A maker of field equipment sells through a catalogue to schools, farm colleges and small survey offices. They need a flying wing that photographs fields and building sites from above. One person must carry it to a meadow, throw it into the air and land it on the grass, with no runway or launcher. It flies in dry weather, under radio control or autopilot.

Buyers already own the camera and the batteries, so both are given. The camera has a body of 42 × 56 × 30 mm, and a lens 28 mm across that stands 14 mm out and looks straight down. The battery is a bare lithium polymer pack, 132 × 44 × 24 mm, 11.1 V, 3,200 mAh, 270 g.

It is a middle-priced product: cost matters, but a cheap aircraft that breaks on its second landing is no use. The maker is a moulding firm with its own toolroom. Moulds pay at this volume, but the firm has no skilled laminators, and assembly is by hand at benches.

| Need | Target or limit |
|---|---|
| Yearly volume | 4,000 |
| Wingspan | 2 m |
| Payload | 0.3 kg at most; the usual camera is 0.15 kg |
| Flying mass with the heaviest camera | 2.5 kg at most |
| Flight time on one pack | 0.3 h |
| Static thrust | 14 N |
| Stall speed, for a hand throw | 9 m/s at most |
| Highest air speed, with full control | 20 m/s |
| Pull-up | 4 g |
| Pitch stability | stable with any camera allowed, and with none |
| Hard landing | battery stays put at 20 g forward |
| Longest piece when packed | 1.2 m |
| Rigging | one person, one hand tool |
| Battery change | no tools |

# The design

**Light enough to throw**

The throw sets the mass. I budget 1.92 kg with the usual camera, so 2.07 kg with the heaviest. The two wing panels are 747 mm long with chords of 424 and 227 mm, which gives 0.49 m². The piece between them brings the total to about 0.63 m². With a lift coefficient of 0.9, stall comes at √(2 × 20.3 / (1.225 × 0.63 × 0.9)) = 7.6 m/s.

That decides the material. Plastic skins 0.8 mm thick over some 1.3 m² of surface would weigh 1.1 kg before any rib. Laminates would be lighter, but nobody here can lay them up. Steam-moulded bead foam charged at 38 g/L fills the whole shape, about 21 litres, for 0.8 kg. It also forms bays, seats and channels in the same shot. In return it wants draft (2° in pockets, 4° where the mould halves shut on each other) and blunt edges. I make the trailing edges 3.4 mm thick so that the beads fill them.

**A camera that the wing can't hide**

An 11% section on a 424 mm chord is 47 mm thick. Camera, lens and a protective filter stack up to 47.5 mm with no foam round them, so a plain wing loses. I blend in a pod about 126 mm wide and 120 mm deep at the camera. The lens looks through a flared well, and its filter sits 10.5 mm above the ground. A 2 mm ABS skid takes the grass.

**Thrust behind, battery in front**

A propeller on the nose would hit the ground first and take the battery's place. I put it at the tail. Its axis is 55 mm above the ground and its radius is 123 mm, so a fixed blade would reach 68 mm too low. Raising the motor by that much would give 14 N × 0.068 m = 0.95 N m of nose-down moment whenever the throttle opens. So the blades fold aft by 85° instead. The speed controller shorts the windings to stop the shaft, and the air folds the blades.

Open blades also sweep 68 mm below the belly, where the throwing hand is. The flight controller therefore has an accelerometer, and keeps the motor off until it has sensed the throw and the tail has passed the hand; this delay costs some height, and is to be found in throws with the blades off.

At 11,000 rpm the motor's 0.25 N m is 288 W. An ideal 246 mm disc needs 154 W for 14 N, so the propeller must be 53% efficient by that measure. A 200 mm disc of the same quality would need about 354 W, more than the motor's peak of 0.29 N m gives at that speed.

I estimate that each blade pulls on its pivot with 500 N. The 3 mm pin then sees about 250 N × 3.6 mm / 2.65 mm³ = 340 MPa. In fast flight a fresh pack may turn the propeller at 12,900 rpm, which raises that to about 465 MPa. The pin must therefore be hardened (ISO 8734), and a soft dowel of the same size must never replace it. The blades are glass-filled nylon in a milled aluminium yoke.

The motor's weight at the tail must be paid for at the nose. The pack lies on a plywood tongue that reaches into the nose, centred 112 mm aft of my datum, which is 5 mm ahead of the nose tip. With the 20 g of the battery's cup in the nose, the balance point then comes to 475 mm. I estimate the neutral point at 496 mm without help from the winglets and 520 mm with them. Without the camera the balance moves aft by 154 g × 103 mm / 1,766 g = 9 mm, which leaves 12 mm in the worse case. The pack can slide 36 mm aft before the front strap runs off its end. Less the pull of the 9 g spacer that then stands ahead of it, that takes back 3 of the 7 mm by which the heaviest camera draws the balance forward.

**Getting it into a car**

A one-piece wing fails the 1.2 m limit. A joint on the centreline would cut through camera and battery, so the panels part from the body 165 mm out on each side. A bought 14 × 12 mm carbon tube, 860 mm long, runs through PVC sleeves in body and panels. With the heaviest camera each panel lifts about 30 N at 4 g, centred 335 mm outside the joint: 10.1 N m / 124 mm³ = 81 MPa, easy for carbon tube, which bears 400 MPa or more. Beyond the joiner's end an 8 × 6 mm carbon spar takes about 3.9 N m, or 113 MPa. Two moulded ABS tongues per panel, each with an M3 screw, keep it from sliding off or turning. Each winglet has one more tongue and a carbon pin. All six screws take the same 2.5 mm key, and the servo's plug mates as the panel goes home.

**Elevons**

There is no tail, so two elevons do pitch and roll. Each is 585 mm long and about 61 mm in mean chord. At 20 m/s the air's pressure is 245 Pa. With a hinge coefficient of about a third, full throw asks 245 × 0.033 × 0.061 × 0.33 = 0.16 N m. A 13 g servo gives 0.25 N m, and its linkage of 1.48:1 makes that 0.37 N m at stall, but only 0.12 N m for long. So it can't hold full throw at top speed. This stays open: a servo that bears 0.11 N m for long must take its place, and the pocket must be fitted to it. The servo sits in the panel near the middle of the elevon. One in the body would need a long, soft pushrod. A 5 mm carbon tube spreads the horn's torque along the foam.

Our moulds can't fill a thin foam web for a hinge, so two strips of polyurethane tape do that job, one on top and one in the vee below. They stick to each other in the gap, so that the elevon's swing can't peel either.

**Current, air and leads**

Battery current runs through a sensor and a 50 A fuse to a 40 A speed controller. The flight controller is fed ahead of that fuse, so a blown fuse stops the motor and leaves the elevons alive. Servo leads lie in taped grooves under the wing.

Cooling air enters by a ramp in the belly hatch, passes the speed controller and the motor, and leaves at the tail. A thin ABS cowl surrounds the motor, so no foam lies beside the hot bell. Separate inlets and vents serve the front bay.

**Order of work**

The two front trays, cradle, sleeve, sockets and firewall go into the lower shell, and the upper shell, which carries the speed controller's tray, is glued over them. The motor goes on from behind and comes off the same way once the propeller and the cowl are off. Electronics go in through the two hatches, so they can come out again. Panels, winglets and propeller follow. The battery's cup is glued into the nose from behind. Foam parts, nylon parts and the ABS fittings are moulded, except the flat servo covers, which are blanked. The plywood trays and the motor's aluminium mount are laser-cut, and the propeller's metal hub parts are turned or milled.

To change the battery, lift the top hatch, part the battery's plug, pull the nose off its magnets, open two straps, and slide the pack aft and out.

**Against the brief**

- Volume, 4,000 a year: not shown, though the repeated shapes are drawn for moulding. Sixteen foam parts per aircraft make 64,000 a year; press and bench hours must be worked out. Price: not costed.
- Span: met, 1.99 m.
- Payload, 0.3 kg: met for room with the given camera, whose 42 × 56 mm body has a gap of 0.7 mm all round in the cradle, bridged by foam ribs that grip it. One of 0.3 kg is probably bigger: the buyer must give its size, and the cradle must be made to suit. How cradle and strap hold the heaviest camera in a hard landing is to be tested.
- Mass: met, 2.07 kg by budget with the heaviest camera. Leads and glue may add up to 0.1 kg. Each 5 g/L of extra bead charge adds about 0.1 kg, so every mould's charge must be weighed.
- Flight time: to be tested. Using 80% of the pack leaves 95 W on average for 0.3 h, and I expect cruise to need about 60 W.
- Thrust: to be tested.
- Stall: to be tested; 7.6 m/s by calculation.
- Full control at 20 m/s: to be tested. The servo has twice the torque needed, but not for long, so the stronger one must go in first.
- 4 g: met in joiner and spar; the sleeves and the foam round them are to be tested.
- Stability: to be tested. It is thinnest with no camera, and first flights are made with the pack at its stop.
- Landing at 20 g: to be tested. The pack pushes with 53 N on a plywood stop: 53 × 6.5 / 24 mm³ = 14 MPa in its tenon, of about 50. The 5 mm of tray ahead of the tenon has the least in hand. A pack slid aft for a heavy camera stands clear of the stop, where only its pad and straps would hold it, so a 36 mm spacer comes in the box to fill the gap. It is a moulded ABS box as wide and high as the pack, so that the nose keeps it in line; the model shows the pack at its stop, and so without it. Through foam and a thin cap alone, a stone could dent the pack and start a fire, so an ABS cup with a 1.5 mm wall lines the nose's hollow. It covers the front 55 mm of the pack, with 1.5 mm to spare; behind it the pack has only foam round it and the tray below. Drop tests with a dummy pack must show before release whether that wall is enough.
- Repeated landings: to be tested on grass, with an eye to skid, filter, tongues and blades; whatever breaks must be made stronger before release.
- Radio control or autopilot: receiver, positioning module and flight controller are aboard; the autopilot's settings are to be found in flight.
- Packed length: met, 1.01 m for a panel with its winglet off.
- Rigging with one tool: met. Battery change without tools: met.

design.py (build123d, millimetres) builds the pieces and their assembly, and ends with product, the parts list, where each made piece names the folder of its shop programs. Its other words: bodies: what moves as one, the first standing still; joins: how the copies of a body hold; joints: a tree, each at 0 in the pose drawn; stops: copies that meet at the end of a range; loops: pins that close a linkage; cables: drawn only; order: each copy with the way it comes from, and how far; show: about six seconds of the product at work; yearly: how many are made in a year; spec: the ratings, loads, sizes and flows of such a product; drives: what moves each axis; tools: tool points with their payload; balances: it walks, flies, swims or balances. Part 1 of 3:

FILE: design.py
"""Flying wing of 2 m span in moulded bead foam, with two elevons and a folding pusher propeller.

The airframe's pieces share one origin, on the root chord plane just ahead of the nose, with X running aft
and Y toward the right wing; AIR turns them so that the nose points to -y. Handed pieces are drawn for
the right side and mirrored."""

import math
from bisect import bisect
from functools import cache, partial

from build123d import *


DATUM = 52  # root chord plane above the floor
DRAFT = 2  # pockets in foam
SHUT_DRAFT = 4  # walls of openings, in which the mould's halves shut on each other
GLUE = 0.1  # play round what is glued into foam
GATE_WIDE, GATE_DEEP = 5, 1  # room in the foam for the gate's mark on a moulding that is glued to it
TIGHT = 0.02  # by so much a plug's sprung contacts grip

# Wing panel
ROOT_Y, TIP_Y = 165, 912  # its two joints
LEADING = ((262, 0), (713, -13))  # x and z at root and tip
TRAILING = ((686, 0), (940, -9))  # washed out by 1 degree
THICKNESS = 0.11
EDGE = 1.7  # radius of the trailing edges, which the beads must fill
VORTEX_AT, VORTEX_Y, VORTEX_PITCH, VORTEX_COUNT = 0.21, 420, 25, 20  # share of the chord; first one
VORTEX_SIZE, VORTEX_YAW = (12, 3.4, 2.2), 15  # wide enough for the beads

# Pod: x, half width, height above and depth below the widest line, height of that line
NOSE_TIP = 5
POD = [(NOSE_TIP, 0, 0, 0, 13), (9, 10, 9, 8, 13), (19, 20, 20, 16, 12), (38, 33, 33, 24, 9), (65, 46, 46, 30, 6),
       (100, 56, 59, 33, 3), (140, 61, 67, 36, 0), (200, 64, 71, 39, 0), (280, 64, 69, 49, 0), (380, 63, 63, 56, 0),
       (480, 59, 55, 54, 0), (600, 50, 45, 46, 0), (700, 42, 38, 39, 0), (785, 34, 34, 32, 0), (843, 24, 27, 21, 0)]
BLEND = [(140, 25), (200, 42), (280, 72), (400, 86), (560, 72), (680, 46), (760, 30), (843, 16)]  # x, size of the fillet from pod to wing
NOSE_X, TAIL_X = 140, 843  # the joint at which the nose comes off, and the end of the motor's cowl
COWL_X, COWL_LAP, COWL_WALL = 795, 5, 1.2  # its front edge, and how far it laps over the foam
COWL_OUTLET = (820, 12)  # from, half width: the notch in its underside by which the motor's air leaves
COWL_SCREW_X, COWL_SEAT = 805, 29.6  # a screw on each side, and the y of its head's seat
TAIL_SWEEP = 60  # how far the trailing edge curves aft toward the tail cone
SPLIT = -0.5  # the glued seam of the two shells
SEAM = ((615, ROOT_Y + 10), (615, 100), (680, 50), (TAIL_X + 10, 50))  # behind this line the upper shell has the whole trailing edge
CAP_X, CAP_WALL, CAP_NOTCH = 64, 1.5, (11, 24)  # rim; the notch in its crown keys it to the nose

# Winglet: length along it from the joint, leading and trailing edge, thickness
WINGLET = [(0, 713, 940, 0.11), (15, 723, 946, 0.105), (40, 746, 958, 0.095), (67, 781, 975, 0.085), (94, 817, 993, 0.075), (200, 927, 1064, 0.065)]
WINGLET_FLAT, WINGLET_RADIUS, WINGLET_ANGLE = 3, 63, 82
WINGLET_TOP, WINGLET_RAKE = (912, 134), 6  # x and z of the front corner of its top edge, which falls aft

# Centre fin: height above its sloping base, leading and trailing edge, thickness
FIN = [(-10, 472, 686, 34), (0, 474, 687, 22), (6, 478, 688, 15), (15, 492, 689, 12), (40, 536, 691, 10), (70, 586, 694, 8)]
FIN_Y, FIN_LEAN, FIN_RAKE = 116, 22, 7
FIN_TAB = (540, 610, 6)  # from, to, thick

# Elevon and linkage
HINGE_AT, ELEVON_Y = 0.8, (350, 895)  # share of the chord; ends of the hinge
THROW, VEE, VEE_LAND, HINGE_GAP, END_GAP = 30, 35, 1.5, 1.5, 1.5
TAPE_WIDE, TAPE_THICK, TAPE_SUNK = 18, 0.1, 0.35
STIFFENER_AT, STIFFENER_Y, STIFFENER_D = 0.85, (362, 875), 5  # a carbon tube that carries the horn's torque along the elevon
SERVO_X, LINK_Y = 690, 675
ARM, HORN = 10, 16  # radii of the servo arm and the horn
ARM_THICK, HORN_THICK, HORN_EYE_R = 2, 2.5, 3
HORN_FOOT = (16, 42, 20, 1.5)  # from and to behind the hinge, wide, thick
BALL_D, BALL_WIDE, LINK_LONG = 4.8, 5, 16  # M2 ball link
ROD_D, ROD_THREAD, ROD_IN = 2, 10, 7  # length of its threads, and how much of them is in the links
COVER_THICK, COVER_SUNK, COVER_CORNER = 1, 1.7, 2
COVER = ((-44, -40), (13, -40), (35, 12), (-18, 12))  # swept like the wing
COVER_OUTLINE = (*COVER[:2], (26.5, -8), (-13, -8), (-13, 5), (32, 5), *COVER[2:])  # open to the rear, for the arm and the rod
# Micro servo, 23 x 12 case with ears 28 apart
SERVO_LONG, SERVO_THICK, SERVO_UP, SERVO_DOWN, SERVO_AXIS = 22.8, 12.2, 6.8, 15.9, 6.1
SERVO_EARS, SERVO_HOLES, EAR_THICK, SERVO_BOSS, SPLINE_D, SPLINE_TOP, ARM_TOP = 32.3, 27.8, 2.5, 4, 4.8, 14, 15.5

# Joiner, spars and locks
JOINER_X, JOINER_D, JOINER_LONG = 520, 14, 860  # the foam at its ends gives by the saw's tolerance
SLEEVE_D, SLEEVE_WALL, SLEEVE_LONG = 16, 0.8, 265  # length in a panel
SPAR_D, SPAR_FROM, SPAR_TO = 8, (548, 235), (815, 862)
ROOT_LOCKS, TIP_LOCK = (350, 585), (809, -5)  # x of each; x and z
TIP_PIN, TIP_PIN_D, TIP_PIN_IN, TIP_PIN_OUT = (868, -8.5), 4, 18, 22  # x and z; glued length in the winglet, free length
TONGUE_WIDE, TONGUE_THICK, TONGUE_IN, TONGUE_OUT, LOCK_SCREW = 20, 4, 30, 17, 7  # glued length, free length, screw from the joint
SOCKET_WALL, SOCKET_LONG, SOCKET_PLAY = 2, 20, 0.15
LEAD_X, LEAD_BEND, LEAD_GROOVE, CORE_D = 484, (490, 456), 5, 1.2  # the servo lead's way under the wing
LEAD_SLOT, LEAD_TAPE = 40, (22, 0.15)  # length of the slot in which it rises to its plug; the tape over slot and groove
LEAD_PLUG, LEAD_PITCH = (12, 5.5, 6, 8, 14), 3.5  # MR30 pair at the wing root: wide, thick, length of the nose, of the plug and of the socket
LEAD_MOUTH = 498  # x at which the socket's lead comes into the bay

# Bays: from, to, half width
BAY, REAR_BAY, DUCT = (150, 508, 36), (545, 690, 30), (676, 768, 22)
TUNNEL, TUNNEL_Z, LANE_Y = (496, 570, 10), -18, -24  # takes the power leads under the joiner; y of their lane
LEDGE_Z, FLOOR_Z, CEILING_Z, TRAY_THICK = -20, -24, 23, 3
REAR_FLOOR_Z, REAR_CEILING_Z = -14, 21
# Hatches: outline, opening, z of the seat, corner radii at front and rear (unlike, so that they go in one way only), x of the magnets
HATCH = ((146, 528, 40), (180, 506, 33), 32, (30, 12), (169, 517))  # battery, camera, boards and radios
BELLY_HATCH = ((550, 772, 25), (572, 752, 20), -22, (22, 12), (561, 761))  # fuse, speed controller and motor plugs
HATCH_HOLLOW, BELLY_HOLLOW = 10, 3  # beyond their seats
NOTCH_R, NOTCH_WIDE, NOTCH_Z = 30, 24, 36  # the finger's notch in the crown, ahead of the hatch; z of its floor
LIP_LONG, LIP_Z = 12, 54  # the hatch's lip over that notch, and z of its underside
NOSE_MAGNET, MAGNET_D, MAGNET_H = (35, 36), 10, 3  # y and z
KEY = (68, 40, 36, 2)  # the spigot that carries the nose: wide, high, long, height of its middle
THROAT, STRAP_FLOOR_Z = (98, 160, 26), -12  # the battery's way through it, open on top for the rear strap; z of the groove for that strap
NOSE_HOLLOW = [(NOSE_X, 27, -16, 29), (46, 23.5, -6, 26), (37, 15, -5.5, 9)]  # the battery's room in the nose: x, half width, floor, roof
CUP_WALL, CUP_X = 1.5, 102  # the cup that lines this room against stones; its rim, just ahead of the spigot
BALANCE_X = 475  # with the camera in, and the battery at its stop
GRIP, GRIP_Y, GRIP_Z = (BALANCE_X - 30, BALANCE_X + 30, 13), 41, -30  # the two finger pockets for the launch, at the balance point; z of their roofs
BATTERY_TRAY, BOARD_TRAY, CONTROLLER_TRAY = (153, 342), (402, 505), (584, 730, 19)
TRAY_SLOPE = 3  # the battery tray rises toward the nose
TRAY_TONGUE = (38, 64, 24)  # it carries the battery into the nose: x of its tip, x from which it is as wide as the battery, width of the tip
STOP, TENON_WIDE, TENON_PLAY = (24, 8), 16, 0.4  # stands on that tip, ahead of the battery: wide, high
BATTERY, BATTERY_X, BATTERY_PAD = (132, 44, 24), 112, (110, 38, 2)  # it slides aft from there for a heavier camera
STRAP_X, STRAP_WIDE, STRAP_THICK, STRAP_SLOT = (92, 127), 20, 1.2, 3
TIE_WIDE, TIE_HEAD = 3.6, (6.2, 6.4, 3.4)
CAMERA, CAMERA_X, CAMERA_Z, LENS = (42, 56, 30), 372, -24, (28, 14)  # CAMERA_Z: the face that carries the lens
CAMERA_SLOTS = (335, 409)  # x of the slots in the trays for its strap
CRADLE_WALL, CRADLE_DEEP, CRADLE_PLAY = 6, 14, 0.7
RIB_R, RIB_PITCH, RIB_GRIP, RIB_LEAD = 2.5, 24, 0.3, 4  # two ribs on each wall; the camera squeezes them by so much, after their lead-in
FILTER_D, FILTER_HIGH, FILTER_THREAD, WINDOW_CLEAR = 27, 3.5, (25.5, 0.5, 2), 39  # M25.5 x 0.5 lens filter; the mouth of its well in the belly
SKID_X, SKID, SKID_THICK = 412, (118, 27), 2  # middle, half axes
# The bay's air comes in by a flush inlet in each flank: plan of the right one, and z of its floor
FLANK_INLET, FLANK_Z = ((142, 62), (182, 49), (204, 32), (226, 32), (186, 59), (186, 75), (142, 75)), -9
VENT, VENT_Y, VENT_Z = (403, 437, 9.5), 52, -14  # it leaves under both wing roots, which keeps the barometer near static pressure
INLET, INLET_RAMP = (640, 680, 13), 66  # air for speed controller and motor, in the belly hatch, which a finger pulls by it
RADIO_X, RADIO_Y, GPS, MODEM = 244, 38, (26, 26, 9), (24, 38, 7)  # in niches beside the bay: positioning on the right, telemetry on the left
RECEIVER, RECEIVER_AT = (26, 16, 6), (492, 22)
ESC, ESC_X, ESC_FINS, ESC_TIES = (62, 26, 10), 691, 3, 36  # under its tray in the rear bay; height of its heat sink, pitch of its ties
POWER_PLUG, POWER_PITCH = (16, 8, 7, 14, 18), 7.2  # XT60 pair: wide, thick, length of the nose, of the plug and of the socket
POWER_X = 264  # the battery's pair lies free on the battery tray
SENSOR, SENSOR_X = (26, 18, 8), 449  # measures the battery's current
FUSE, FUSE_BLADE, FUSE_PITCH = (29.2, 8.9, 21.6), (8, 0.8, 12.7), 16.3  # MAXI blade fuse
HOLDER, HOLDER_BOSS, HOLDER_X = (32, 13, 16), (7, 10, 9), 614  # its holder, and the boss for the lead at each end
BULLET_D, BULLET_SLEEVE, BULLET_LONG, BULLET_PITCH = 3.5, 5.5, 10, 7  # the three motor plugs

# Flight controller, on the 30.5 mm M3 pattern
BOARD_X, BOARD_Y, BOARD_HOLES, POST = 441, 10, 30.5, 8
BOARD_WIDE, BOARD_FRONT, BOARD_REAR, BOARD_THICK, BOARD_CORNER = 44, 31, 47, 1.6, 3
# JST's keyed and latching series: pitch, length beyond the pins, width and height of the header, height with the plug
SERIES = {"XA": (2.5, 5, 6.4, 8, 12), "GH": (1.25, 4.5, 4.25, 4.2, 7.3)}
SHROUD_WALL, LATCH = 0.7, (2.5, 0.5, 0.4)  # the latch: wide, thick, depth of its barb
FRONT_ROW, REAR_ROW = -26.5, 42.5
HEADERS = {  # series, pins, x, y, angle
    "modem": ("GH", 4, FRONT_ROW, -15.5, 90), "camera": ("GH", 4, FRONT_ROW, 5.2, 90), "positioning": ("GH", 4, FRONT_ROW, 15.5, 90),
    "receiver": ("GH", 4, REAR_ROW, 4.3, 270), "airspeed": ("GH", 4, FRONT_ROW, -5.2, 90), "speed controller": ("GH", 2, REAR_ROW, -5.3, 270),
    "right servo": ("XA", 3, REAR_ROW, 15.5, 270), "left servo": ("XA", 3, REAR_ROW, -15.5, 270), "supply": ("XA", 4, 30, -17.3, 180)}
SPARE_HEADER = "airspeed"  # for an airspeed sensor, which this aircraft is sold without

# Motor, 35 mm outrunner with M3 holes 19 and 25 apart
THRUST_Z, MOTOR_X = 3, 796
MOTOR_D, MOTOR_LONG, MOTOR_FOOT, SHAFT_D, SHAFT_OUT, MOTOR_HOLES = 35, 36, 4, 5, 13, (19, 25)
MOUNT_R, MOUNT_THICK, MOUNT_ARM = 21, 2, 9
FIREWALL_D, FIREWALL_FLATS, FIREWALL_BORE, FIREWALL_DEEP, FIREWALL_WALL = 54, 46, 44, 7, 2.2
EAR_Y, EAR_WIDE, EAR_LONG, EAR_DRAFT = (24, 28.2), 7, 22, 0.5  # the firewall's two ears for the cowl: inner and outer face
PHASE_R = 13  # the motor's leads leave its base so far above the axis

# Propeller: z runs aft from the blade pivots
PROP_X, PROP_ANGLE, PIVOT_R, PIVOT_D, FOLD = 859, -3, 17.5, 3, 85
YOKE_LONG, YOKE_THICK, YOKE_WIDE, ROOT_WIDE, ROOT_R = 44, 10, 14, 8, 4
ROOT_PLAY, HEEL_PLAY = 0.15, 0.06  # on each side of the blade root, and behind its heel
HEEL_GROOVE = (4, 0.8)  # wide, deep: in the floor of each slot, it clears the gate's mark on the heel
YOKE_BORE, PIVOT_BORE = 6.03, 3.03  # it centres on the collet's stud; the pins slide in by hand
YOKE_KEYWAY = (11, 6.3, 4, 2.6)  # takes the collet's flats: long, wide, deep, corner radius
# Radius, chord, thickness, angle
BLADE = [(24, 7, 4, 14), (32, 12, 3.8, 28), (45, 20, 3.4, 28), (62, 25, 3, 21), (80, 23, 2.5, 17), (100, 17, 2.1, 14), (115, 10, 1.8, 12), (123, 3, 1.5, 11)]
BLADE_LEAD = 0.15  # share of its widening by which a section lies toward the leading edge
SPINNER = [(-9.1, 23), (0, 21.9), (11, 19), (24, 14.5), (34, 10.6), (44, 6.5), (49, 4.5)]  # z, radius; its rim and the gate's mark on it stand clear of the backplate
SPINNER_WALL, SPINNER_SLOT = 1.4, (15, 24)  # the slots' width, and the z that they reach
SPINNER_WELL, SPINNER_POST = (6.4, 7.1), (8.8, 9.4)
BACKPLATE_D, BACKPLATE_WALL, BACKPLATE_LIP, BACKPLATE_PLAY = 48.8, 1.6, 4, 0.1  # its lip stands round the spinner's rim, and holds it in
FENCE_TOP = 2  # its two fences beside the yoke reach so far, and shut the pivot pins in
# Collet adapter, M6
# Z of its mouth; diameters, and how far from the mouth; length of the head; z of the far end
COLLET_Z, COLLET_CONE, COLLET_NECK, COLLET_END = -25, ((10, 0), (7.6, 12)), 23, 15
COLLET_BORE, COLLET_SLIT, COLLET_TAPPED, STUD_D, THREAD_FROM = 12, (0.8, 11), 7.5, 6, 3
COLLET_FLATS, FLATS_Z = 6.2, -7  # across the flats on its neck, and where they begin
CONE_Z, CONE_D, CONE_FLANGE, CONE_SPIGOT, BACKPLATE_HUB = -23, 14, 18, 12, 6.5
WASHER_THICK = 1.6
CHARGE = 38  # grams of beads in a litre of foam: each mould is charged by this weight


# ---------------------------------------------------------------- the skin

def along(rows, x):
    """The row at x, on curves that pass through the given rows and never overshoot them."""
    k = min(max(bisect([r[0] for r in rows], x) - 1, 0), len(rows) - 2)

    def slopes(i):
        sides = [rows[j:j + 2] for j in (max(i - 1, 0), min(i, len(rows) - 2))]
        before, after = ([(v - u) / (b[0] - a[0]) for u, v in zip(a[1:], b[1:])] for a, b in sides)
        return [2 * p * q / (p + q) if p * q > 0 else 0 for p, q in zip(before, after)]

    h = rows[k + 1][0] - rows[k][0]
    t = (x - rows[k][0]) / h
    return [(1 - t) ** 2 * ((1 + 2 * t) * a + t * h * p) + t * t * ((3 - 2 * t) * b + (t - 1) * h * q)
            for a, b, p, q in zip(rows[k][1:], rows[k + 1][1:], slopes(k), slopes(k + 1))]


@cache
def pod(x):
    """Half width, height, depth and widest line of the pod, and the size of its fillet."""
    return *along([(math.sqrt(r[0] - NOSE_TIP), *r[1:]) for r in POD], math.sqrt(max(x - NOSE_TIP, 0))), *along(BLEND, max(x, NOSE_X))


def edge_at(line, y):
    """Point of the leading or trailing edge."""
    (x0, z0), (x1, z1) = line
    f = (y - ROOT_Y) / (TIP_Y - ROOT_Y)
    return Vector(x0 + f * (x1 - x0), y, z0 + f * (z1 - z0))


def fullness(s):
    """Shape of the aerofoil: thickest at 28% of the chord, with both edges round."""
    return 1.45 - 1.15 * s


def camber(s):
    """Share of the half thickness by which the mean line lies above the chord; it is reflexed at the rear."""
    return 0.34 - 0.5 * s * s


def ordinate(s, face, cambered=1):
    """The aerofoil's upper side (1), mean line (0) or lower side (-1) at s of the chord, for a thickness of 1."""
    return math.sqrt(max(s * (1 - s), 0)) * fullness(s) * (face + cambered * camber(s))


def aerofoil(lead, trail, up, cambered=1):
    """A section's outline; up is as long as the section is thick."""
    spots = [(1 - EDGE / (trail - lead).length) * u * u * (2.2 - 1.2 * u) for u in (k / 18 for k in range(19))]
    halves = [(ordinate(s, 1, 0) ** 4 + s * s * (EDGE / up.length) ** 4) ** 0.25 for s in spots]
    upper, lower = ([lead + (trail - lead) * s + up * (ordinate(s, 0, cambered) + face * half) for s, half in zip(spots, halves)] for face in (1, -1))
    sides = [Edge.make_spline(points, parameters=list(range(19))) for points in (upper, lower)]
    return Wire([sides[0], Edge.make_three_point_arc(upper[-1], trail, lower[-1]), sides[1]])


def on_chord(s, y, face):
    """Point of the panel's upper (1) or lower (-1) skin at s of the chord."""
    lead, trail = edge_at(LEADING, y), edge_at(TRAILING, y)
    return lead + (trail - lead) * s + Vector(0, 0, THICKNESS * (trail.X - lead.X) * ordinate(s, face))


def on_wing(x, y, face):
    lead, trail = edge_at(LEADING, y).X, edge_at(TRAILING, y).X
    return on_chord((x - lead) / (trail - lead), y, face)


def tangent(x, y):
    """The plane that touches the upper skin there; its x runs aft."""
    aft, out = on_wing(x + 1, y, 1) - on_wing(x - 1, y, 1), on_wing(x, y + 1, 1) - on_wing(x, y - 1, 1)
    return Plane(on_wing(x, y, 1), x_dir=aft, z_dir=aft.cross(out))


def blended(x, y):
    """Pod and wing run together: the square of the half thickness (negative outside the planform), and the camber."""
    width, above, below, _, fillet_size = pod(x)
    lead = LEADING[0][0] + (y - ROOT_Y) * (LEADING[1][0] - LEADING[0][0]) / (TIP_Y - ROOT_Y)
    trail = TRAILING[0][0] + 0.12 * (ROOT_Y - y) + TAIL_SWEEP * max(1 - y / ROOT_Y, 0) ** 3
    s = min(max((x - lead) / (trail - lead), 0), 1)
    wing = (x - lead) * (trail - x) * (THICKNESS * fullness(s)) ** 2 - 0.4 * max(lead - x, x - trail, 0) ** 2
    hull = ((above + below) / 2) ** 2 * (1 - (y / width) ** 2)
    near = max(1 - abs(hull - wing) / fillet_size**2, 0)
    ahead = max(trail - x, 0) / EDGE
    blunt = (1 - near) * EDGE**2 * math.tanh(2 * ahead) * math.exp(-ahead / 4)  # the trailing edge is as round as the panel's
    square = max(hull, wing) + fillet_size**2 * near**3 / 6 + blunt
    share = 1 - near**2 / 2 if hull > wing else near**2 / 2
    run_out = max(square, 5) * max((y - ROOT_Y - 4) / 24, 0) ** 3  # closes the loft beyond the wing joint
    return square - run_out, camber(s) + share * ((above - below) / (above + below) - camber(s))


def on_body(x, y, face):
    """Point of the body's upper (1) or lower (-1) skin."""
    square, bias = blended(x, abs(y))
    return Vector(x, y, math.sqrt(max(square, 0)) * (face + bias))


@cache
def half_width(x):
    inside, outside = 0, ROOT_Y + 30
    while outside - inside > 1e-4:
        y = (inside + outside) / 2
        inside, outside = (y, outside) if blended(x, y)[0] > 0 else (inside, y)
    return inside


def body_stations(count=70):
    """Places of the body's sections: close together where the planform widens or narrows fast."""
    fine, run = [NOSE_X + k / 2 for k in range(2 * (COWL_X + COWL_LAP - NOSE_X) + 1)], [0]
    for a, b in zip(fine, fine[1:]):
        run.append(run[-1] + math.hypot(b - a, 0.8 * (half_width(b) - half_width(a))))
    spots = [(bisect(run, s := run[-1] * k / count) - 1, s) for k in range(1, count)]
    return [NOSE_X, *(fine[i] + (s - run[i]) / (run[i + 1] - run[i]) / 2 for i, s in spots), fine[-1]]


@cache
def body_skin():
    """The body's outside, from the nose joint to the cowl and between the wing joints."""
    sections = []
    for x in body_stations():
        width = half_width(x)
        sides = [[Vector(x, -width, 0), *(on_body(x, -width * math.cos(k * math.pi / 48), face) for k in range(1, 48)), Vector(x, width, 0)]
            for face in (1, -1)]
        sections.append(Wire([Edge.make_spline(points, parameters=list(range(49))) for points in sides]))
    with BuildPart() as skin:
        add(Solid.make_loft(sections))
        with Locations((0, 0, BELLY_Z)):  # the belly is flat under the skid
            Box(4 * TAIL_X, 2 * ROOT_Y, 200, align=(Align.CENTER, Align.CENTER, Align.MIN), mode=Mode.INTERSECT)
    return skin.part


def oval(x, width, above, below):
    """The pod's section where no wing meets it."""
    turns = [(math.sin(j * math.pi / 12), math.cos(j * math.pi / 12)) for j in range(24)]
    points = [Vector(x, width * s, pod(x)[3] - c * (below if c > 0 else above)) for s, c in turns]
    return Wire([Edge.make_spline(points, periodic=True, parameters=list(range(25)))])


@cache
def nose_skin(wall=0):
    """The nose's outside, or what lies a wall further in."""
    sections, rolls = [], [k * math.pi / 24 for k in range(-12, 13)]
    for k in range(1, 25):
        x = NOSE_TIP + wall + (NOSE_X - NOSE_TIP - wall) * (k / 24) ** 2
        sections.append(oval(x, *(min(pod(x + wall * math.sin(t))[i] - wall * math.cos(t) for t in rolls) for i in range(3))))
    return Solid.make_loft(sections)


@cache
def tail_skin(wall=0):
    """The cowl's outside, or what lies a wall further in, which runs past both ends."""
    x0, x1 = (COWL_X - 1, TAIL_X + 1) if wall else (COWL_X, TAIL_X)
    return Solid.make_loft([oval(x, *(size - wall for size in pod(x)[:3])) for x in (x0 + (x1 - x0) * k / 8 for k in range(9))])


@cache
def wing_skin():
    ends = [(edge_at(LEADING, y), edge_at(TRAILING, y)) for y in (ROOT_Y, TIP_Y)]
    return Solid.make_loft([aerofoil(a, b, Vector(0, 0, THICKNESS * (b.X - a.X))) for a, b in ends], ruled=True)


def winglet_path(run):
    """How far out and up the winglet's chord lies after run mm, and its angle there."""
    angle = min(max(run - WINGLET_FLAT, 0) / WINGLET_RADIUS, math.radians(WINGLET_ANGLE))
    straight = max(run - WINGLET_FLAT - WINGLET_RADIUS * angle, 0)
    out = min(run, WINGLET_FLAT) + WINGLET_RADIUS * math.sin(angle) + straight * math.cos(angle)
    return out, WINGLET_RADIUS * (1 - math.cos(angle)) + straight * math.sin(angle), angle


def winglet_skin():
    lead, trail, sections = edge_at(LEADING, TIP_Y), edge_at(TRAILING, TIP_Y), []
    for run in range(0, WINGLET[-1][0] + 1, 10):
        (front, rear, thickness), (out, up, angle) = along(WINGLET, run), winglet_path(run)
        ends = [lead + (trail - lead) * ((x - lead.X) / (trail.X - lead.X)) + Vector(0, out, up) for x in (front, rear)]
        sections.append(aerofoil(*ends, Vector(0, -math.sin(angle), math.cos(angle)) * thickness * (rear - front), 1 - 0.6 * run / WINGLET[-1][0]))
    return Solid.make_loft(sections)


def on_fin(x, height):
    """Point of the fin's middle plane."""
    return Vector(x, FIN_Y + height * math.tan(math.radians(FIN_LEAN)), height + (TRAILING[0][0] - x) * math.tan(math.radians(FIN_RAKE)))


def fin_skin():
    rows = [(h, *along(FIN, h)) for h in range(FIN[0][0], FIN[-1][0] + 1, 4)]
    return Solid.make_loft([aerofoil(on_fin(front, h), on_fin(rear, h), Vector(0, thick, 0), 0) for h, front, rear, thick in rows])


# ---------------------------------------------------------------- places

def across(a, b):
    """The plane at a whose z runs to b and whose y points up."""
    a, b = Vector(a), Vector(b)
    return Plane(a, x_dir=Vector(0, 0, 1).cross(b - a), z_dir=b - a)


def aft(x, y=0, z=0):
    """The plane there whose z runs aft and whose x runs to the right."""
    return Plane((x, y, z), x_dir=(0, 1, 0), z_dir=(1, 0, 0))


def outboard(x, y, z=0):
    """The plane there whose z runs to the right and whose x runs aft."""
    return Plane((x, y, z), x_dir=(1, 0, 0), z_dir=(0, 1, 0))


def power_place(x, y=0, z=0):
    """An XT60 pair that lies along the bay. Its bevelled side is minus, and faces left, where the black lead runs."""
    return aft(x, y, z).location * Rot(0, 0, 180)


def handed(place, side):
    """That place on the right (1) or the left (-1), for a piece that is symmetric about its own XZ plane."""
    plane = place if isinstance(place, Plane) else Plane(place)
    origin, x_dir, z_dir = (Vector(v.X, side * v.Y, v.Z) for v in (plane.origin, plane.x_dir, plane.z_dir))
    return Plane(origin, x_dir=x_dir, z_dir=z_dir).location


def lock_on(lock, side):
    """A lock's plane on that side, with its screw the same way up."""
    return Plane(handed(lock, side) * Rot(0, 0, 90 - 90 * side))


SIDES = (1, -1)
HINGE_ENDS = [on_chord(HINGE_AT, y, 1) - Vector(0, 0, TAPE_SUNK - TAPE_THICK / 2) for y in ELEVON_Y]
HINGE_WAY = (HINGE_ENDS[1] - HINGE_ENDS[0]).normalized()
HINGE_LONG = (HINGE_ENDS[1] - HINGE_ENDS[0]).length
HINGE_PLANE = across(*HINGE_ENDS)  # its x points forward
HINGE_MIDDLE = on_chord(HINGE_AT, sum(ELEVON_Y) / 2, 1)
TAPE_PLANE = Plane((HINGE_ENDS[0] + HINGE_ENDS[1]) / 2, x_dir=HINGE_WAY,
    z_dir=HINGE_WAY.cross(tangent(HINGE_MIDDLE.X, HINGE_MIDDLE.Y).x_dir) * -1).offset(-TAPE_THICK / 2)
VEE_PLANE = Plane((HINGE_ENDS[0] + HINGE_ENDS[1]) / 2, x_dir=HINGE_PLANE.x_dir, z_dir=HINGE_PLANE.y_dir)  # its y runs along the hinge
SERVO_PLANE = tangent(SERVO_X, LINK_Y)
SERVO_Z = -COVER_SUNK - SERVO_THICK / 2  # the output's axis under the skin
SERVO_Y = -BALL_WIDE / 2 - ARM_TOP  # the ears, inboard of the rod
SERVO_PLACE = SERVO_PLANE.location * outboard(0, SERVO_Y, SERVO_Z).location
HORN_Y = LINK_Y - (BALL_WIDE + HORN_THICK) / 2
HORN_PLANE = tangent(on_chord(HINGE_AT, HORN_Y, 1).X + sum(HORN_FOOT[:2]) / 2, HORN_Y)  # at the middle of its foot
HORN_EYE = (-sum(HORN_FOOT[:2]) / 2 - 2, HORN - 1)  # x and z: upright over the hinge
ARM_BALL = SERVO_PLANE.location * outboard(0, 0, SERVO_Z + ARM).location
HORN_BALL = HORN_PLANE.location * outboard(HORN_EYE[0], LINK_Y - HORN_Y, HORN_EYE[1]).location
ROD_WAY = (HORN_BALL.position - ARM_BALL.position).normalized()
ROD_LONG = round((HORN_BALL.position - ARM_BALL.position).length - 2 * (LINK_LONG - ROD_IN))
LINKS = [Plane(ball.position, x_dir=ROD_WAY * way, z_dir=SERVO_PLANE.z_dir.cross(ROD_WAY)) for ball, way in ((ARM_BALL, 1), (HORN_BALL, -1))]
ROD_PLANE = Plane((ARM_BALL.position + HORN_BALL.position) / 2 - ROD_WAY * ROD_LONG / 2, x_dir=LINKS[0].z_dir, z_dir=ROD_WAY)
SPAR_ENDS = [on_wing(x, y, -1) + Vector(0, 0, SPAR_D / 2 + 1) for x, y in (SPAR_FROM, SPAR_TO)]
STIFFENER_ENDS = [on_chord(STIFFENER_AT, y, -1) + Vector(0, 0, STIFFENER_D / 2 + 0.3) for y in STIFFENER_Y]
SPAR_LONG, STIFFENER_LONG = (int((b - a).length) for a, b in (SPAR_ENDS, STIFFENER_ENDS))
LEAD_WELL = (SERVO_PLANE.location * Pos(SERVO_AXIS + 5, SERVO_Y - SERVO_DOWN + 4, 0)).position  # the lead leaves at the output's end
LEAD_WAY = [on_wing(x, y, -1) + Vector(0, 0, 5) for x, y in ((LEAD_WELL.X, LEAD_WELL.Y), LEAD_BEND, (LEAD_X, ROOT_Y + LEAD_SLOT - 2))]
# A lock's z runs from the joint into its socket, and its y toward the screw's head: under the body, on top of the wing tip
LOCKS = [*(Plane((x, ROOT_Y, 0), x_dir=(-1, 0, 0), z_dir=(0, -1, 0)) for x in ROOT_LOCKS),
    Plane((TIP_LOCK[0], TIP_Y, TIP_LOCK[1]), x_dir=(1, 0, 0), z_dir=(0, -1, 0))]
TIP_PIN_PLANE = outboard(TIP_PIN[0], TIP_Y - TIP_PIN_OUT, TIP_PIN[1])
SOCKET_OUTSIDE = (TONGUE_WIDE + 2 * (SOCKET_WALL + 2 * SOCKET_PLAY), TONGUE_THICK + 2 * (SOCKET_WALL + 2 * SOCKET_PLAY))
BELLY_Z = SKID_THICK - DATUM
CAP_GATE_Z = pod(CAP_X)[3] - pod(CAP_X)[2] + CAP_WALL / 2  # the nose cap is gated at the bottom of its rim
TRAY_Z = LEDGE_Z + TRAY_THICK
BOARD_Z = TRAY_Z + POST
RAMP = Plane(Pos(BATTERY_TRAY[1], 0, LEDGE_Z) * Rot(0, TRAY_SLOPE, 0) * Pos(-BATTERY_TRAY[1], 0, 0))  # the battery tray's bed
BATTERY_Z, POWER_Z = TRAY_THICK + BATTERY_PAD[2], TRAY_THICK + POWER_PLUG[1] / 2  # above that bed
STOP_X = BATTERY_X - (BATTERY[0] + TRAY_THICK) / 2
CAMERA_TOP = CAMERA_Z + CAMERA[2]
SENSOR_Z = TRAY_Z + SENSOR[2] / 2
OUTLET_X = SENSOR_X + SENSOR[0] / 2 + POWER_PLUG[3]  # mating face of the sensor's outlet
UNDER_TRAY_Z = REAR_CEILING_Z - TRAY_THICK
ESC_Z = UNDER_TRAY_Z - ESC[2] / 2
PHASE_X = ESC_X + ESC[0] / 2 + BULLET_LONG  # the mouths of its sockets
ESC_TIE_X = [ESC_X + way * ESC_TIES / 2 for way in SIDES]
HOLDER_TIE_X = [HOLDER_X + way * (HOLDER[0] + HOLDER_BOSS[0]) / 2 for way in SIDES]
FIREWALL_X = MOTOR_X - MOUNT_THICK - FIREWALL_DEEP
MOTOR_SCREWS = [(way * pitch / 2 * math.cos(math.radians(a)), way * pitch / 2 * math.sin(math.radians(a))) for pitch, a in zip(MOTOR_HOLES, (45, 135))
    for way in SIDES]
MOUNT_SCREWS = [(x * MOUNT_R * math.sqrt(0.5), y * MOUNT_R * math.sqrt(0.5)) for x in SIDES for y in SIDES]
BOARD_SCREWS = [(x * BOARD_HOLES / 2, y * BOARD_HOLES / 2) for x in SIDES for y in SIDES]
BACKPLATE_Z = -YOKE_THICK / 2 - BACKPLATE_HUB
SLOT_FLOOR = PIVOT_R - ROOT_R - 0.2  # the yoke's slots end here, and stop the blades both ways
UP = (Align.CENTER, Align.CENTER, Align.MIN)
DOWN = (Align.CENTER, Align.CENTER, Align.MAX)


# ---------------------------------------------------------------- pockets and channels in the foam

def pocket(span, z0, z1, radius=6, y=0, draft=DRAFT):
    """A drafted pocket over span (from, to, half width), open at z0, with its floor at z1. Radius: of all corners, or (front, rear)."""
    x0, x1, half = span
    with BuildPart() as room:
        with BuildSketch(Plane((0, 0, z0), x_dir=(1, 0, 0), z_dir=(0, 0, z1 - z0))) as outline:
            with Locations(((x0 + x1) / 2, y if z1 > z0 else -y)):
                Rectangle(x1 - x0, 2 * half)
            for end, r in zip((0, -1), radius if isinstance(radius, tuple) else (radius, radius)):
                fillet(outline.vertices().group_by(Axis.X)[end], r)
        extrude(amount=abs(z1 - z0), taper=draft)
    return room.part


def bore(plane, d, long):
    return Solid.make_cylinder(d / 2, long, plane)


def block(plane, wide, high, z0, z1):
    return Solid.make_box(wide, high, z1 - z0, Plane(plane.from_local_coords((-wide / 2, -high / 2, z0)), x_dir=plane.x_dir, z_dir=plane.z_dir))


def channel(a, b, wide):
    """A round-topped channel along a to b, open to the underside."""
    with BuildPart() as room:
        with BuildSketch(across(a, b)):
            Circle(wide / 2)
            Rectangle(wide, 30, align=(Align.CENTER, Align.MAX))
        extrude(amount=(Vector(b) - Vector(a)).length)
    return room.part


def gate_room(plane):
    """It takes the gate's mark at the plane's origin, whose z runs into the foam."""
    return block(plane, GATE_WIDE, GATE_WIDE, 0, GATE_DEEP)


def socket_seat(lock, out=5):
    return block(lock, *(size + GLUE for size in SOCKET_OUTSIDE), -out, SOCKET_LONG) + gate_room(lock.offset(SOCKET_LONG))


def tongue_seat(lock):
    return block(lock, TONGUE_WIDE + GLUE, TONGUE_THICK + GLUE, -TONGUE_IN, 5)


def screw_well(lock):
    """The hole through which a lock's screw goes in."""
    return bore(Plane(lock.from_local_coords((0, 0, LOCK_SCREW)), z_dir=lock.y_dir), 6.5, 40)


def motor_room(d, flats, x0, x1):
    with BuildPart() as room:
        with BuildSketch(aft(x0, z=THRUST_Z)):
            Circle(d / 2)
            Rectangle(d + 1, flats, mode=Mode.INTERSECT)
        extrude(amount=x1 - x0)
    return room.part


def nose_key(play=0):
    """The spigot, or with play its socket in the nose."""
    with BuildPart() as key:
        with BuildSketch(aft(NOSE_X, z=KEY[3])):
            RectangleRounded(KEY[0] + 2 * play, KEY[1] + 2 * play, 5)
        extrude(amount=-KEY[2] - 5 * play, taper=1)
        if not play:
            chamfer(key.edges().group_by(Axis.X)[0], 2)  # lead-in
    return key.part


def nose_magnet_seats():
    """Half of each lies in the body and half in the nose."""
    return [bore(aft(NOSE_X - MAGNET_H, side * NOSE_MAGNET[0], NOSE_MAGNET[1]), MAGNET_D + GLUE, 2 * MAGNET_H) for side in SIDES]


def finger_notch():
    with BuildPart() as notch:
        with Locations(outboard(HATCH[0][0], 0, NOTCH_Z + NOTCH_R)):
            Cylinder(NOTCH_R, NOTCH_WIDE, rotation=(0, 0, 45))
        fillet(notch.edges().filter_by(GeomType.CIRCLE), 4)
    return notch.part


def cowl_rebate():
    with BuildPart() as rebate:
        add(block(aft(COWL_X), 100, 100, 0, COWL_LAP + 1))
        add(tail_skin(COWL_WALL + GLUE), mode=Mode.SUBTRACT)
    return rebate.part


def seam_rooms():
    """What lies in the seam, half in each shell."""
    wide, thick, _, _, long = LEAD_PLUG
    rooms = [
        bore(outboard(JOINER_X, -ROOT_Y - 5), SLEEVE_D + GLUE, 2 * ROOT_Y + 10),
        motor_room(FIREWALL_BORE, FIREWALL_FLATS - 10, DUCT[1] - 4, FIREWALL_X + 1),
        motor_room(FIREWALL_D + GLUE, FIREWALL_FLATS + GLUE, FIREWALL_X, FIREWALL_X + FIREWALL_DEEP - 0.5),
        motor_room(FIREWALL_D - 3, FIREWALL_FLATS - 4, FIREWALL_X + 1, TAIL_X),
        block(aft(FIREWALL_X), 2 * EAR_Y[1] + GLUE, EAR_WIDE + GLUE, 0, EAR_LONG),
        block(aft(COWL_X), 100, EAR_WIDE + GLUE, 0, EAR_LONG),
    ]
    for side, radio in zip(SIDES, (GPS, MODEM)):
        rooms += [socket_seat(lock_on(lock, side)) for lock in LOCKS[:2]]
        rooms.append(block(Plane(handed(outboard(LEAD_X, ROOT_Y), side)), wide + GLUE, thick + GLUE, -long, 5))
        rooms.append(block(across((LEAD_X, side * (ROOT_Y - long + 1), 0), (LEAD_MOUTH, side * (BAY[2] - 4), 0)), 8, 4, 0, ROOT_Y - long - BAY[2] + 6))
        rooms.append(block(Plane((RADIO_X, side * (RADIO_Y + radio[1] / 2 - 3), 0)), radio[0] + 1, radio[1] + 8, -radio[2] / 2, radio[2] / 2 + 1))
    return rooms


def upper_rooms():
    """What is moulded into the upper shell from inside."""
    bays = [pocket(BAY, SPLIT - 1, CEILING_Z), pocket(THROAT, SPLIT - 1, CEILING_Z, 3, draft=SHUT_DRAFT),
        pocket(REAR_BAY, SPLIT - 1, REAR_CEILING_Z), pocket(DUCT, SPLIT - 1, REAR_CEILING_Z, 3)]
    tie_rooms = [pocket((x - 5, x + 5, ESC[1] / 2 + 4), REAR_CEILING_Z - 1, REAR_CEILING_Z + 2.5, 2) for x in (*ESC_TIE_X, *HOLDER_TIE_X)]
    over_firewall = gate_room(Plane((FIREWALL_X + GATE_WIDE / 2, 0, THRUST_Z + FIREWALL_FLATS / 2)))
    return [*bays, *tie_rooms, *seam_rooms(), over_firewall]


def flank_inlet():
    with BuildPart() as duct:
        with BuildSketch(Plane.XY.offset(FLANK_Z)):
            Polygon(*FLANK_INLET, align=None)
        extrude(amount=SPLIT + 1 - FLANK_Z, taper=-SHUT_DRAFT)
    return duct.part


def front_bay():
    """The lower half of bay and throat, whose floor rises under the battery tray."""
    with BuildPart() as room:
        add([pocket(BAY, SPLIT + 1, LEDGE_Z), pocket(THROAT, SPLIT + 1, LEDGE_Z, 3, draft=SHUT_DRAFT)])
        split(bisect_by=RAMP, keep=Keep.TOP)
    return room.part


def lower_rooms():
    """What is moulded into the lower shell from inside."""
    long, wide = (size / 2 + CRADLE_WALL for size in CAMERA[:2])
    rooms = [
        front_bay(), pocket(REAR_BAY, SPLIT + 1, REAR_FLOOR_Z), pocket(DUCT, SPLIT + 1, REAR_FLOOR_Z, 3),
        pocket(TUNNEL, SPLIT + 1, TUNNEL_Z, 3, LANE_Y),
        pocket((STRAP_X[1] - STRAP_WIDE / 2 - 2, STRAP_X[1] + STRAP_WIDE / 2 + 2, THROAT[2] - 1), SPLIT + 1, STRAP_FLOOR_Z, 2),
        pocket((CAMERA_SLOTS[0] - 6, BOARD_X + 21, 28), LEDGE_Z + 1, FLOOR_Z),  # for the camera's strap and the screws under the trays
        pocket((BOARD_X - 21, BOARD_X + 20, 21), LEDGE_Z + 1, FLOOR_Z, y=BOARD_Y),
        pocket((CAMERA_X - long - 0.5, CAMERA_X + long + 0.5, wide + 0.5), LEDGE_Z + 1, CAMERA_Z - CRADLE_WALL, 5, draft=1),
        flank_inlet(), flank_inlet().mirror(Plane.XZ),
    ]
    for side in SIDES:
        rooms.append(pocket(VENT, SPLIT + 1, -DATUM, 5.5, side * VENT_Y, SHUT_DRAFT))
        rooms.append(pocket((VENT[0] + 4, VENT[1] - 4, (VENT_Y - BAY[2]) / 2 + 3), SPLIT + 1, VENT_Z, 2, side * (VENT_Y + BAY[2]) / 2))
    return rooms + seam_rooms()


def magnet_seats(hatch):
    """Half of each lies in the body and half in the hatch."""
    _, _, z, _, spots = hatch
    return [bore(Plane((x, 0, z - MAGNET_H)), MAGNET_D + GLUE, 2 * MAGNET_H) for x in spots]


def hatch_seat(hatch):
    """The recess in the skin, and the opening from there into the bay."""
    outline, opening, z, corner, _ = hatch
    out = math.copysign(1, z)
    return [pocket(outline, z, 90 * out, corner, draft=-1), pocket(opening, z + out, z - 13 * out, 10), *magnet_seats(hatch)]


def inlet():
    """A hole through the belly hatch with a ramp ahead of it, which takes in the air's ram pressure."""
    x0, _, half = INLET
    start, inside = x0 - INLET_RAMP, BELLY_HATCH[2] - BELLY_HOLLOW
    with BuildPart() as ramp:
        with BuildSketch(Plane.XZ):
            Polygon((start, on_body(start, 0, -1).Z - 0.5), (start, -DATUM), (x0 + 8, -DATUM), (x0 + 8, inside - 4), align=None)
        extrude(amount=half - 2, both=True)
        add(pocket(INLET, -DATUM, inside + 1))
    return ramp.part


def lower_zone():
    """The part of the body that is the lower shell."""
    with BuildPart() as zone:
        with BuildSketch(Plane.XY.offset(SPLIT)):
            Polygon((0, -SEAM[0][1]), *((x, -y) for x, y in SEAM), *SEAM[::-1], (0, SEAM[0][1]), align=None)
        extrude(amount=-DATUM - 10)
    return zone.part


def fin_tab(play=0):
    x0, x1, thick = FIN_TAB
    with BuildPart() as tab:
        with BuildSketch(Plane.XZ.offset(-FIN_Y)):
            tops = [(x, on_body(x, FIN_Y, 1).Z + 1.5 + 50 * play) for x in (x1 + play, x0 - play)]
            Polygon((x0 - play, 4), (x1 + play, 4), *tops, align=None)
        extrude(amount=thick / 2 + play, both=True)
    return tab.part


def joiner_channel():
    return channel((JOINER_X, ROOT_Y - 5, 0), (JOINER_X, ROOT_Y + SLEEVE_LONG + GLUE, 0), SLEEVE_D + GLUE)


def wing_channels():
    """What is moulded into a panel from below."""
    spar_way = (SPAR_ENDS[1] - SPAR_ENDS[0]).normalized()
    rooms = [joiner_channel(), channel(SPAR_ENDS[0] - spar_way, SPAR_ENDS[1] + spar_way, SPAR_D + GLUE)]
    for a, b in zip(LEAD_WAY, LEAD_WAY[1:]):
        way = (b - a).normalized() * 3
        rooms.append(channel(a - way, b + way, LEAD_GROOVE))
    wide, thick, _, long, _ = LEAD_PLUG
    rooms.append(block(Plane((LEAD_X, ROOT_Y, 0)), wide + GLUE, 2 * long, -30, thick / 2))  # the seat of the lead's plug
    rooms.append(pocket((LEAD_X - 5.6, LEAD_X + 5.6, LEAD_SLOT), -30, thick / 2, 3, y=ROOT_Y))
    return rooms


def stiffener_channel():
    way = (STIFFENER_ENDS[1] - STIFFENER_ENDS[0]).normalized()
    return channel(STIFFENER_ENDS[0] - way, STIFFENER_ENDS[1] + way, STIFFENER_D + GLUE)


def tip_pin_hole():
    return bore(TIP_PIN_PLANE.offset(-1), TIP_PIN_D + GLUE, TIP_PIN_OUT + TIP_PIN_IN + 1)


def tape_bed():
    return block(TAPE_PLANE, HINGE_LONG - 2, TAPE_WIDE + 0.4, 0, 5)


# ---------------------------------------------------------------- foam

@cache
def make_upper_shell():
    with BuildPart() as shell:
        add([body_skin(), nose_key()])
        add([lower_zone(), cowl_rebate()], mode=Mode.SUBTRACT)
        add(upper_rooms(), mode=Mode.SUBTRACT)
        add([*hatch_seat(HATCH), *nose_magnet_seats()], mode=Mode.SUBTRACT)
        add(finger_notch(), mode=Mode.SUBTRACT)
        slot = fin_tab(GLUE)
        add([slot, slot.mirror(Plane.XZ)], mode=Mode.SUBTRACT)
    return shell.part

@cache
def make_lower_shell():
    with BuildPart() as shell:
        add([body_skin(), nose_key()])
        add(lower_zone(), mode=Mode.INTERSECT)
        add(cowl_rebate(), mode=Mode.SUBTRACT)
        add(lower_rooms(), mode=Mode.SUBTRACT)
        add(hatch_seat(BELLY_HATCH), mode=Mode.SUBTRACT)
        add([pocket(GRIP, -DATUM, GRIP_Z, 8, side * GRIP_Y) for side in SIDES], mode=Mode.SUBTRACT)
        add([screw_well(lock_on(lock, side)) for lock in LOCKS[:2] for side in SIDES], mode=Mode.SUBTRACT)
        with Locations((CAMERA_X, 0, BELLY_Z)):  # it widens with the lens's view
            Cone(WINDOW_CLEAR / 2, LENS[0] / 2 + 1, CAMERA_Z - BELLY_Z, align=UP, mode=Mode.SUBTRACT)
        add(gate_room(Plane((SKID_X, 0, BELLY_Z))), mode=Mode.SUBTRACT)
    return shell.part


def inset(span, by):
    x0, x1, half = span
    return x0 + by, x1 - by, half - by


def lid_hollow(hatch, deep):
    _, opening, z, _, _ = hatch
    out = math.copysign(1, z)
    return pocket(inset(opening, 7), z - 6 * out, z + deep * out)


def lid(hatch, hollow):
    """A hatch cut from the skin, with a locating rim."""
    outline, opening, z, corner, _ = hatch
    out = math.copysign(1, z)
    with BuildPart() as cover:
        add(body_skin())
        add(pocket(inset(outline, 0.3), z, 90 * out, corner, draft=0.5), mode=Mode.INTERSECT)
        add(pocket(inset(opening, 0.3), z, z - 5 * out, 10))
        add([lid_hollow(hatch, hollow), *magnet_seats(hatch)], mode=Mode.SUBTRACT)
    return cover.part


def under_lip():
    """The room under the hatch's lip, into which a fingertip hooks."""
    front = HATCH[0][0]
    return pocket((front - LIP_LONG, front + LIP_LONG, NOTCH_WIDE / 2), HATCH[2] - 1, LIP_Z, 5, draft=SHUT_DRAFT)


@cache
def make_hatch():
    with BuildPart() as hatch:
        add(lid(HATCH, HATCH_HOLLOW))
        add(under_lip(), mode=Mode.SUBTRACT)
    return hatch.part


@cache
def make_belly_hatch():
    with BuildPart() as hatch:
        add(lid(BELLY_HATCH, BELLY_HOLLOW))
        add(inlet(), mode=Mode.SUBTRACT)
    return hatch.part


def cap_notch(play=0):
    return block(Plane((CAP_X, 0, 25)), 2 * (CAP_NOTCH[0] + play), CAP_NOTCH[1] + 2 * play, 0, 60)


def battery_room(wall=0):
    """The battery's room in the nose, or what lies a wall further out."""
    with BuildPart() as hollow:
        for x, half, floor, roof in NOSE_HOLLOW:
            with BuildSketch(aft(x - wall * (x < NOSE_X), z=(floor + roof) / 2)):
                RectangleRounded(2 * (half + wall), roof - floor + 2 * wall, 5 + wall)
        loft(ruled=True)
    return hollow.part


def nose_rooms():
    """What is moulded into the nose from its joint face."""
    front, _, floor, roof = NOSE_HOLLOW[-1]
    before_cup = gate_room(Plane((front - CUP_WALL, 0, (floor + roof) / 2), z_dir=(-1, 0, 0)))
    return [nose_key(0.2), battery_room(CUP_WALL + GLUE), before_cup, finger_notch()]


@cache
def make_nose():
    with BuildPart() as under_cap:
        add([block(aft(0), 200, 200, -5, CAP_X), gate_room(aft(CAP_X, z=CAP_GATE_Z))])
        add([nose_skin(CAP_WALL + GLUE), cap_notch()], mode=Mode.SUBTRACT)
    with BuildPart() as nose:
        add(nose_skin())
        add(under_cap.part, mode=Mode.SUBTRACT)
        add([*nose_rooms(), *nose_magnet_seats()], mode=Mode.SUBTRACT)
    return nose.part


def vortex_generator():
    long, wide, high = VORTEX_SIZE
    with BuildPart() as vane:
        with BuildSketch(Plane.XZ):
            Polygon((-long / 2, -2), (long / 2, -2), (long / 2 - 0.4, high), (long / 2 - 3, high), (-long / 2, -0.8), align=None)
        extrude(amount=wide / 2, both=True)
    return vane.part


@cache
def make_right_wing():
    with BuildPart() as wing:
        add(wing_skin())
        with BuildSketch(HINGE_PLANE.offset(-END_GAP)):  # the elevon's notch
            with Locations((HINGE_GAP / 2, 0)):
                Rectangle(150, 100, align=(Align.MAX, Align.CENTER))
        extrude(amount=HINGE_LONG + 2 * END_GAP, mode=Mode.SUBTRACT)
        add([tape_bed(), *wing_channels()], mode=Mode.SUBTRACT)
        add([*map(tongue_seat, LOCKS[:2]), socket_seat(LOCKS[2]), tip_pin_hole()], mode=Mode.SUBTRACT)
        add(screw_well(LOCKS[2]), mode=Mode.SUBTRACT)
        # The servo lies flat under its cover; beside it are wells for the arm, the rod and the lead
        with BuildSketch(SERVO_PLANE.offset(-COVER_SUNK)):
            Polygon(*COVER, align=None)
            offset(amount=0.3)
        extrude(amount=6, mode=Mode.SUBTRACT)
        with BuildSketch(SERVO_PLANE):
            with Locations((SERVO_AXIS - SERVO_LONG / 2, SERVO_Y)):
                with Locations((0, (SERVO_UP - SERVO_DOWN) / 2)):
                    Rectangle(SERVO_LONG + 0.3, SERVO_UP + SERVO_DOWN + 0.3)
                with Locations((0, EAR_THICK / 2)):
                    Rectangle(SERVO_EARS + 1, EAR_THICK + 0.6)
            with Locations((0, -3)):
                RectangleRounded(28, 18, 2)
        extrude(amount=SERVO_Z - SERVO_THICK / 2, mode=Mode.SUBTRACT)
        with BuildSketch(SERVO_PLANE.offset(-5)):
            with Locations((28, 0)):
                SlotOverall(40, 8)
        extrude(amount=10, mode=Mode.SUBTRACT)
        with BuildSketch(Plane.XY.offset(LEAD_WELL.Z)):
            with Locations((LEAD_WELL.X - 1.5, LEAD_WELL.Y)):
                RectangleRounded(13, 7, 1)
        extrude(amount=-50, mode=Mode.SUBTRACT)
        spots = [on_chord(VORTEX_AT, VORTEX_Y + k * VORTEX_PITCH, 1) for k in range(VORTEX_COUNT)]
        with Locations(*[Location(spot, (0, 0, VORTEX_YAW * (-1) ** k)) for k, spot in enumerate(spots)]):
            add(vortex_generator())
    return wing.part


@cache
def make_right_elevon():
    land, vee = VEE_LAND, math.tan(math.radians(VEE))
    with BuildPart() as elevon:
        with BuildSketch(HINGE_PLANE):  # the vee under the hinge lets it go down
            Polygon((-HINGE_GAP / 2, 10), (-150, 10), (-150, -40), (-HINGE_GAP / 2 - (40 - land) * vee, -40), (-HINGE_GAP / 2, -land), align=None)
        extrude(amount=HINGE_LONG)
        add(wing_skin(), mode=Mode.INTERSECT)
        add([tape_bed(), stiffener_channel()], mode=Mode.SUBTRACT)
        add(block(HORN_PLANE, HORN_FOOT[1] - HORN_FOOT[0] + 0.4, HORN_FOOT[2] + 0.4, -HORN_FOOT[3], 5), mode=Mode.SUBTRACT)
    return elevon.part


@cache
def make_right_sleeve_cover():
    """Closes the joiner's channel under the sleeve."""
    with BuildPart() as cover:
        with BuildSketch(outboard(JOINER_X, ROOT_Y + 0.5)):
            with Locations((0, SLEEVE_D / 2)):
                Rectangle(SLEEVE_D, 30, align=(Align.CENTER, Align.MIN))
        extrude(amount=SLEEVE_LONG - 1)
        add(wing_skin(), mode=Mode.INTERSECT)
    return cover.part


@cache
def make_right_winglet():
    with BuildPart() as winglet:
        add(winglet_skin())
        split(bisect_by=Plane((WINGLET_TOP[0], 0, WINGLET_TOP[1])).rotated((0, WINGLET_RAKE, 0)), keep=Keep.BOTTOM)
        add([tongue_seat(LOCKS[2]), tip_pin_hole()], mode=Mode.SUBTRACT)
    return winglet.part


@cache
def make_right_fin():
    with BuildPart() as fin:
        add(fin_skin())
        split(bisect_by=Plane.XY.offset(0.3))
        add(body_skin(), mode=Mode.SUBTRACT)
        add(fin_tab())
    return fin.part


def make_left_wing():
    return mirror(make_right_wing(), Plane.XZ)


def make_left_elevon():
    return mirror(make_right_elevon(), Plane.XZ)


def make_left_sleeve_cover():
    return mirror(make_right_sleeve_cover(), Plane.XZ)


def make_left_winglet():
    return mirror(make_right_winglet(), Plane.XZ)


def make_left_fin():
    return mirror(make_right_fin(), Plane.XZ)


def make_camera_cradle():
    """A foam tub whose ribs centre the camera."""
    x, y = (size / 2 - RIB_GRIP + RIB_R for size in CAMERA[:2])
    with BuildPart() as cradle:
        with BuildSketch(Plane.XY.offset(CRADLE_DEEP)):
            RectangleRounded(CAMERA[0] + 2 * CRADLE_WALL + 1, CAMERA[1] + 2 * CRADLE_WALL + 1, 6)
        extrude(amount=-CRADLE_DEEP - CRADLE_WALL, taper=1)
        with BuildSketch():
            RectangleRounded(CAMERA[0] + 2 * CRADLE_PLAY, CAMERA[1] + 2 * CRADLE_PLAY, 3)
        extrude(amount=CRADLE_DEEP, taper=-1, mode=Mode.SUBTRACT)
        with Locations(*GridLocations(2 * x, RIB_PITCH, 2, 2).locations, *GridLocations(RIB_PITCH, 2 * y, 2, 2).locations):
            Cylinder(RIB_R, CRADLE_DEEP - RIB_LEAD, align=UP)
            with Locations((0, 0, CRADLE_DEEP - RIB_LEAD)):
                Cone(RIB_R, 0.8, RIB_LEAD, align=UP)
        Cylinder(LENS[0] / 2 + 1, 3 * CRADLE_WALL, mode=Mode.SUBTRACT)
    return cradle.part


# ---------------------------------------------------------------- plastics and plywood

def make_nose_cap():
    with BuildPart() as cap:
        add(nose_skin())
        split(bisect_by=aft(CAP_X), keep=Keep.BOTTOM)
        add([nose_skin(CAP_WALL), cap_notch(0.2)], mode=Mode.SUBTRACT)
    return cap.part


def make_battery_cup():
    """It is glued into the nose, and keeps stones off the battery's front."""
    with BuildPart() as cup:
        add(battery_room(CUP_WALL))
        split(bisect_by=aft(CUP_X), keep=Keep.BOTTOM)
        add(battery_room(), mode=Mode.SUBTRACT)
    return cup.part


def make_skid():
    """It lies under the belly, with z = 0 on the foam."""
    with BuildPart() as skid:
        with BuildSketch():
            Ellipse(*SKID)
        with BuildSketch(Plane.XY.offset(-SKID_THICK)):
            Ellipse(SKID[0] - 1.5, SKID[1] - 1)
        loft()
        with Locations((CAMERA_X - SKID_X, 0, -SKID_THICK)):
            Cone(WINDOW_CLEAR / 2 + 1, WINDOW_CLEAR / 2, SKID_THICK, align=UP, mode=Mode.SUBTRACT)
    return skid.part


def ear_face(x):
    """Y of the outer face of the firewall's ears."""
    return EAR_Y[1] - (x - FIREWALL_X) * math.tan(math.radians(EAR_DRAFT))


def cowl_room():
    """The cowl's inside, with a pad on each side that bears on the firewall's ear."""
    x0 = COWL_X + COWL_LAP + GLUE
    with BuildPart() as pad:
        with BuildSketch():
            Polygon((x0, ear_face(x0)), (TAIL_X, ear_face(TAIL_X)), (TAIL_X, 40), (x0, 40), align=None)
        extrude(amount=EAR_WIDE / 2, both=True)
    with BuildPart() as room:
        add(tail_skin(COWL_WALL))
        add([pad.part, pad.part.mirror(Plane.XZ)], mode=Mode.SUBTRACT)
    return room.part


def cowl_outlet():
    x0, half = COWL_OUTLET
    with BuildPart() as outlet:
        with BuildSketch() as outline:
            Polygon((x0, 1 - half), (TAIL_X + 2, -half), (TAIL_X + 2, half), (x0, half - 1), align=None)
            fillet(outline.vertices().group_by(Axis.X)[0], 5)
        extrude(amount=-DATUM)
    return outlet.part


def cowl_screw_hole(side):
    with BuildPart() as hole:
        with Locations(handed(outboard(COWL_SCREW_X, COWL_SEAT), side)):
            Cylinder(2.3, 40, align=UP)
            Cylinder(1.2, COWL_SEAT - ear_face(COWL_SCREW_X) + 0.2, align=DOWN)
    return hole.part


def make_cowl():
    """It keeps the hot motor away from the foam, and comes off to bare the mount's screws."""
    with BuildPart() as cowl:
        add(tail_skin())
        add(cowl_room(), mode=Mode.SUBTRACT)
        add([cowl_outlet(), *map(cowl_screw_hole, SIDES)], mode=Mode.SUBTRACT)
    return cowl.part


def make_lock_socket():
    with BuildPart() as socket:
        with BuildSketch():
            RectangleRounded(*SOCKET_OUTSIDE, 1.5)
        extrude(amount=SOCKET_LONG, taper=0.5)
        with BuildSketch():
            Rectangle(TONGUE_WIDE + 4 * SOCKET_PLAY, TONGUE_THICK + 4 * SOCKET_PLAY)
        extrude(amount=SOCKET_LONG - SOCKET_WALL, taper=0.6, mode=Mode.SUBTRACT)
        chamfer(socket.faces().sort_by(Axis.Z)[0].inner_wires()[0].edges(), 0.6)  # lead-in
        add(socket_screw_hole(), mode=Mode.SUBTRACT)
    return socket.part


def socket_screw_hole():
    """Clearance for the M3 screw, and the flat seat of its head."""
    with BuildPart() as hole:
        with Locations(Plane((0, TONGUE_THICK / 2, LOCK_SCREW), z_dir=(0, 1, 0))):
            Cylinder(1.7, SOCKET_WALL, align=UP)
            with Locations((0, 0, SOCKET_WALL)):
                Cylinder(3.1, 40, align=UP)
    return hole.part
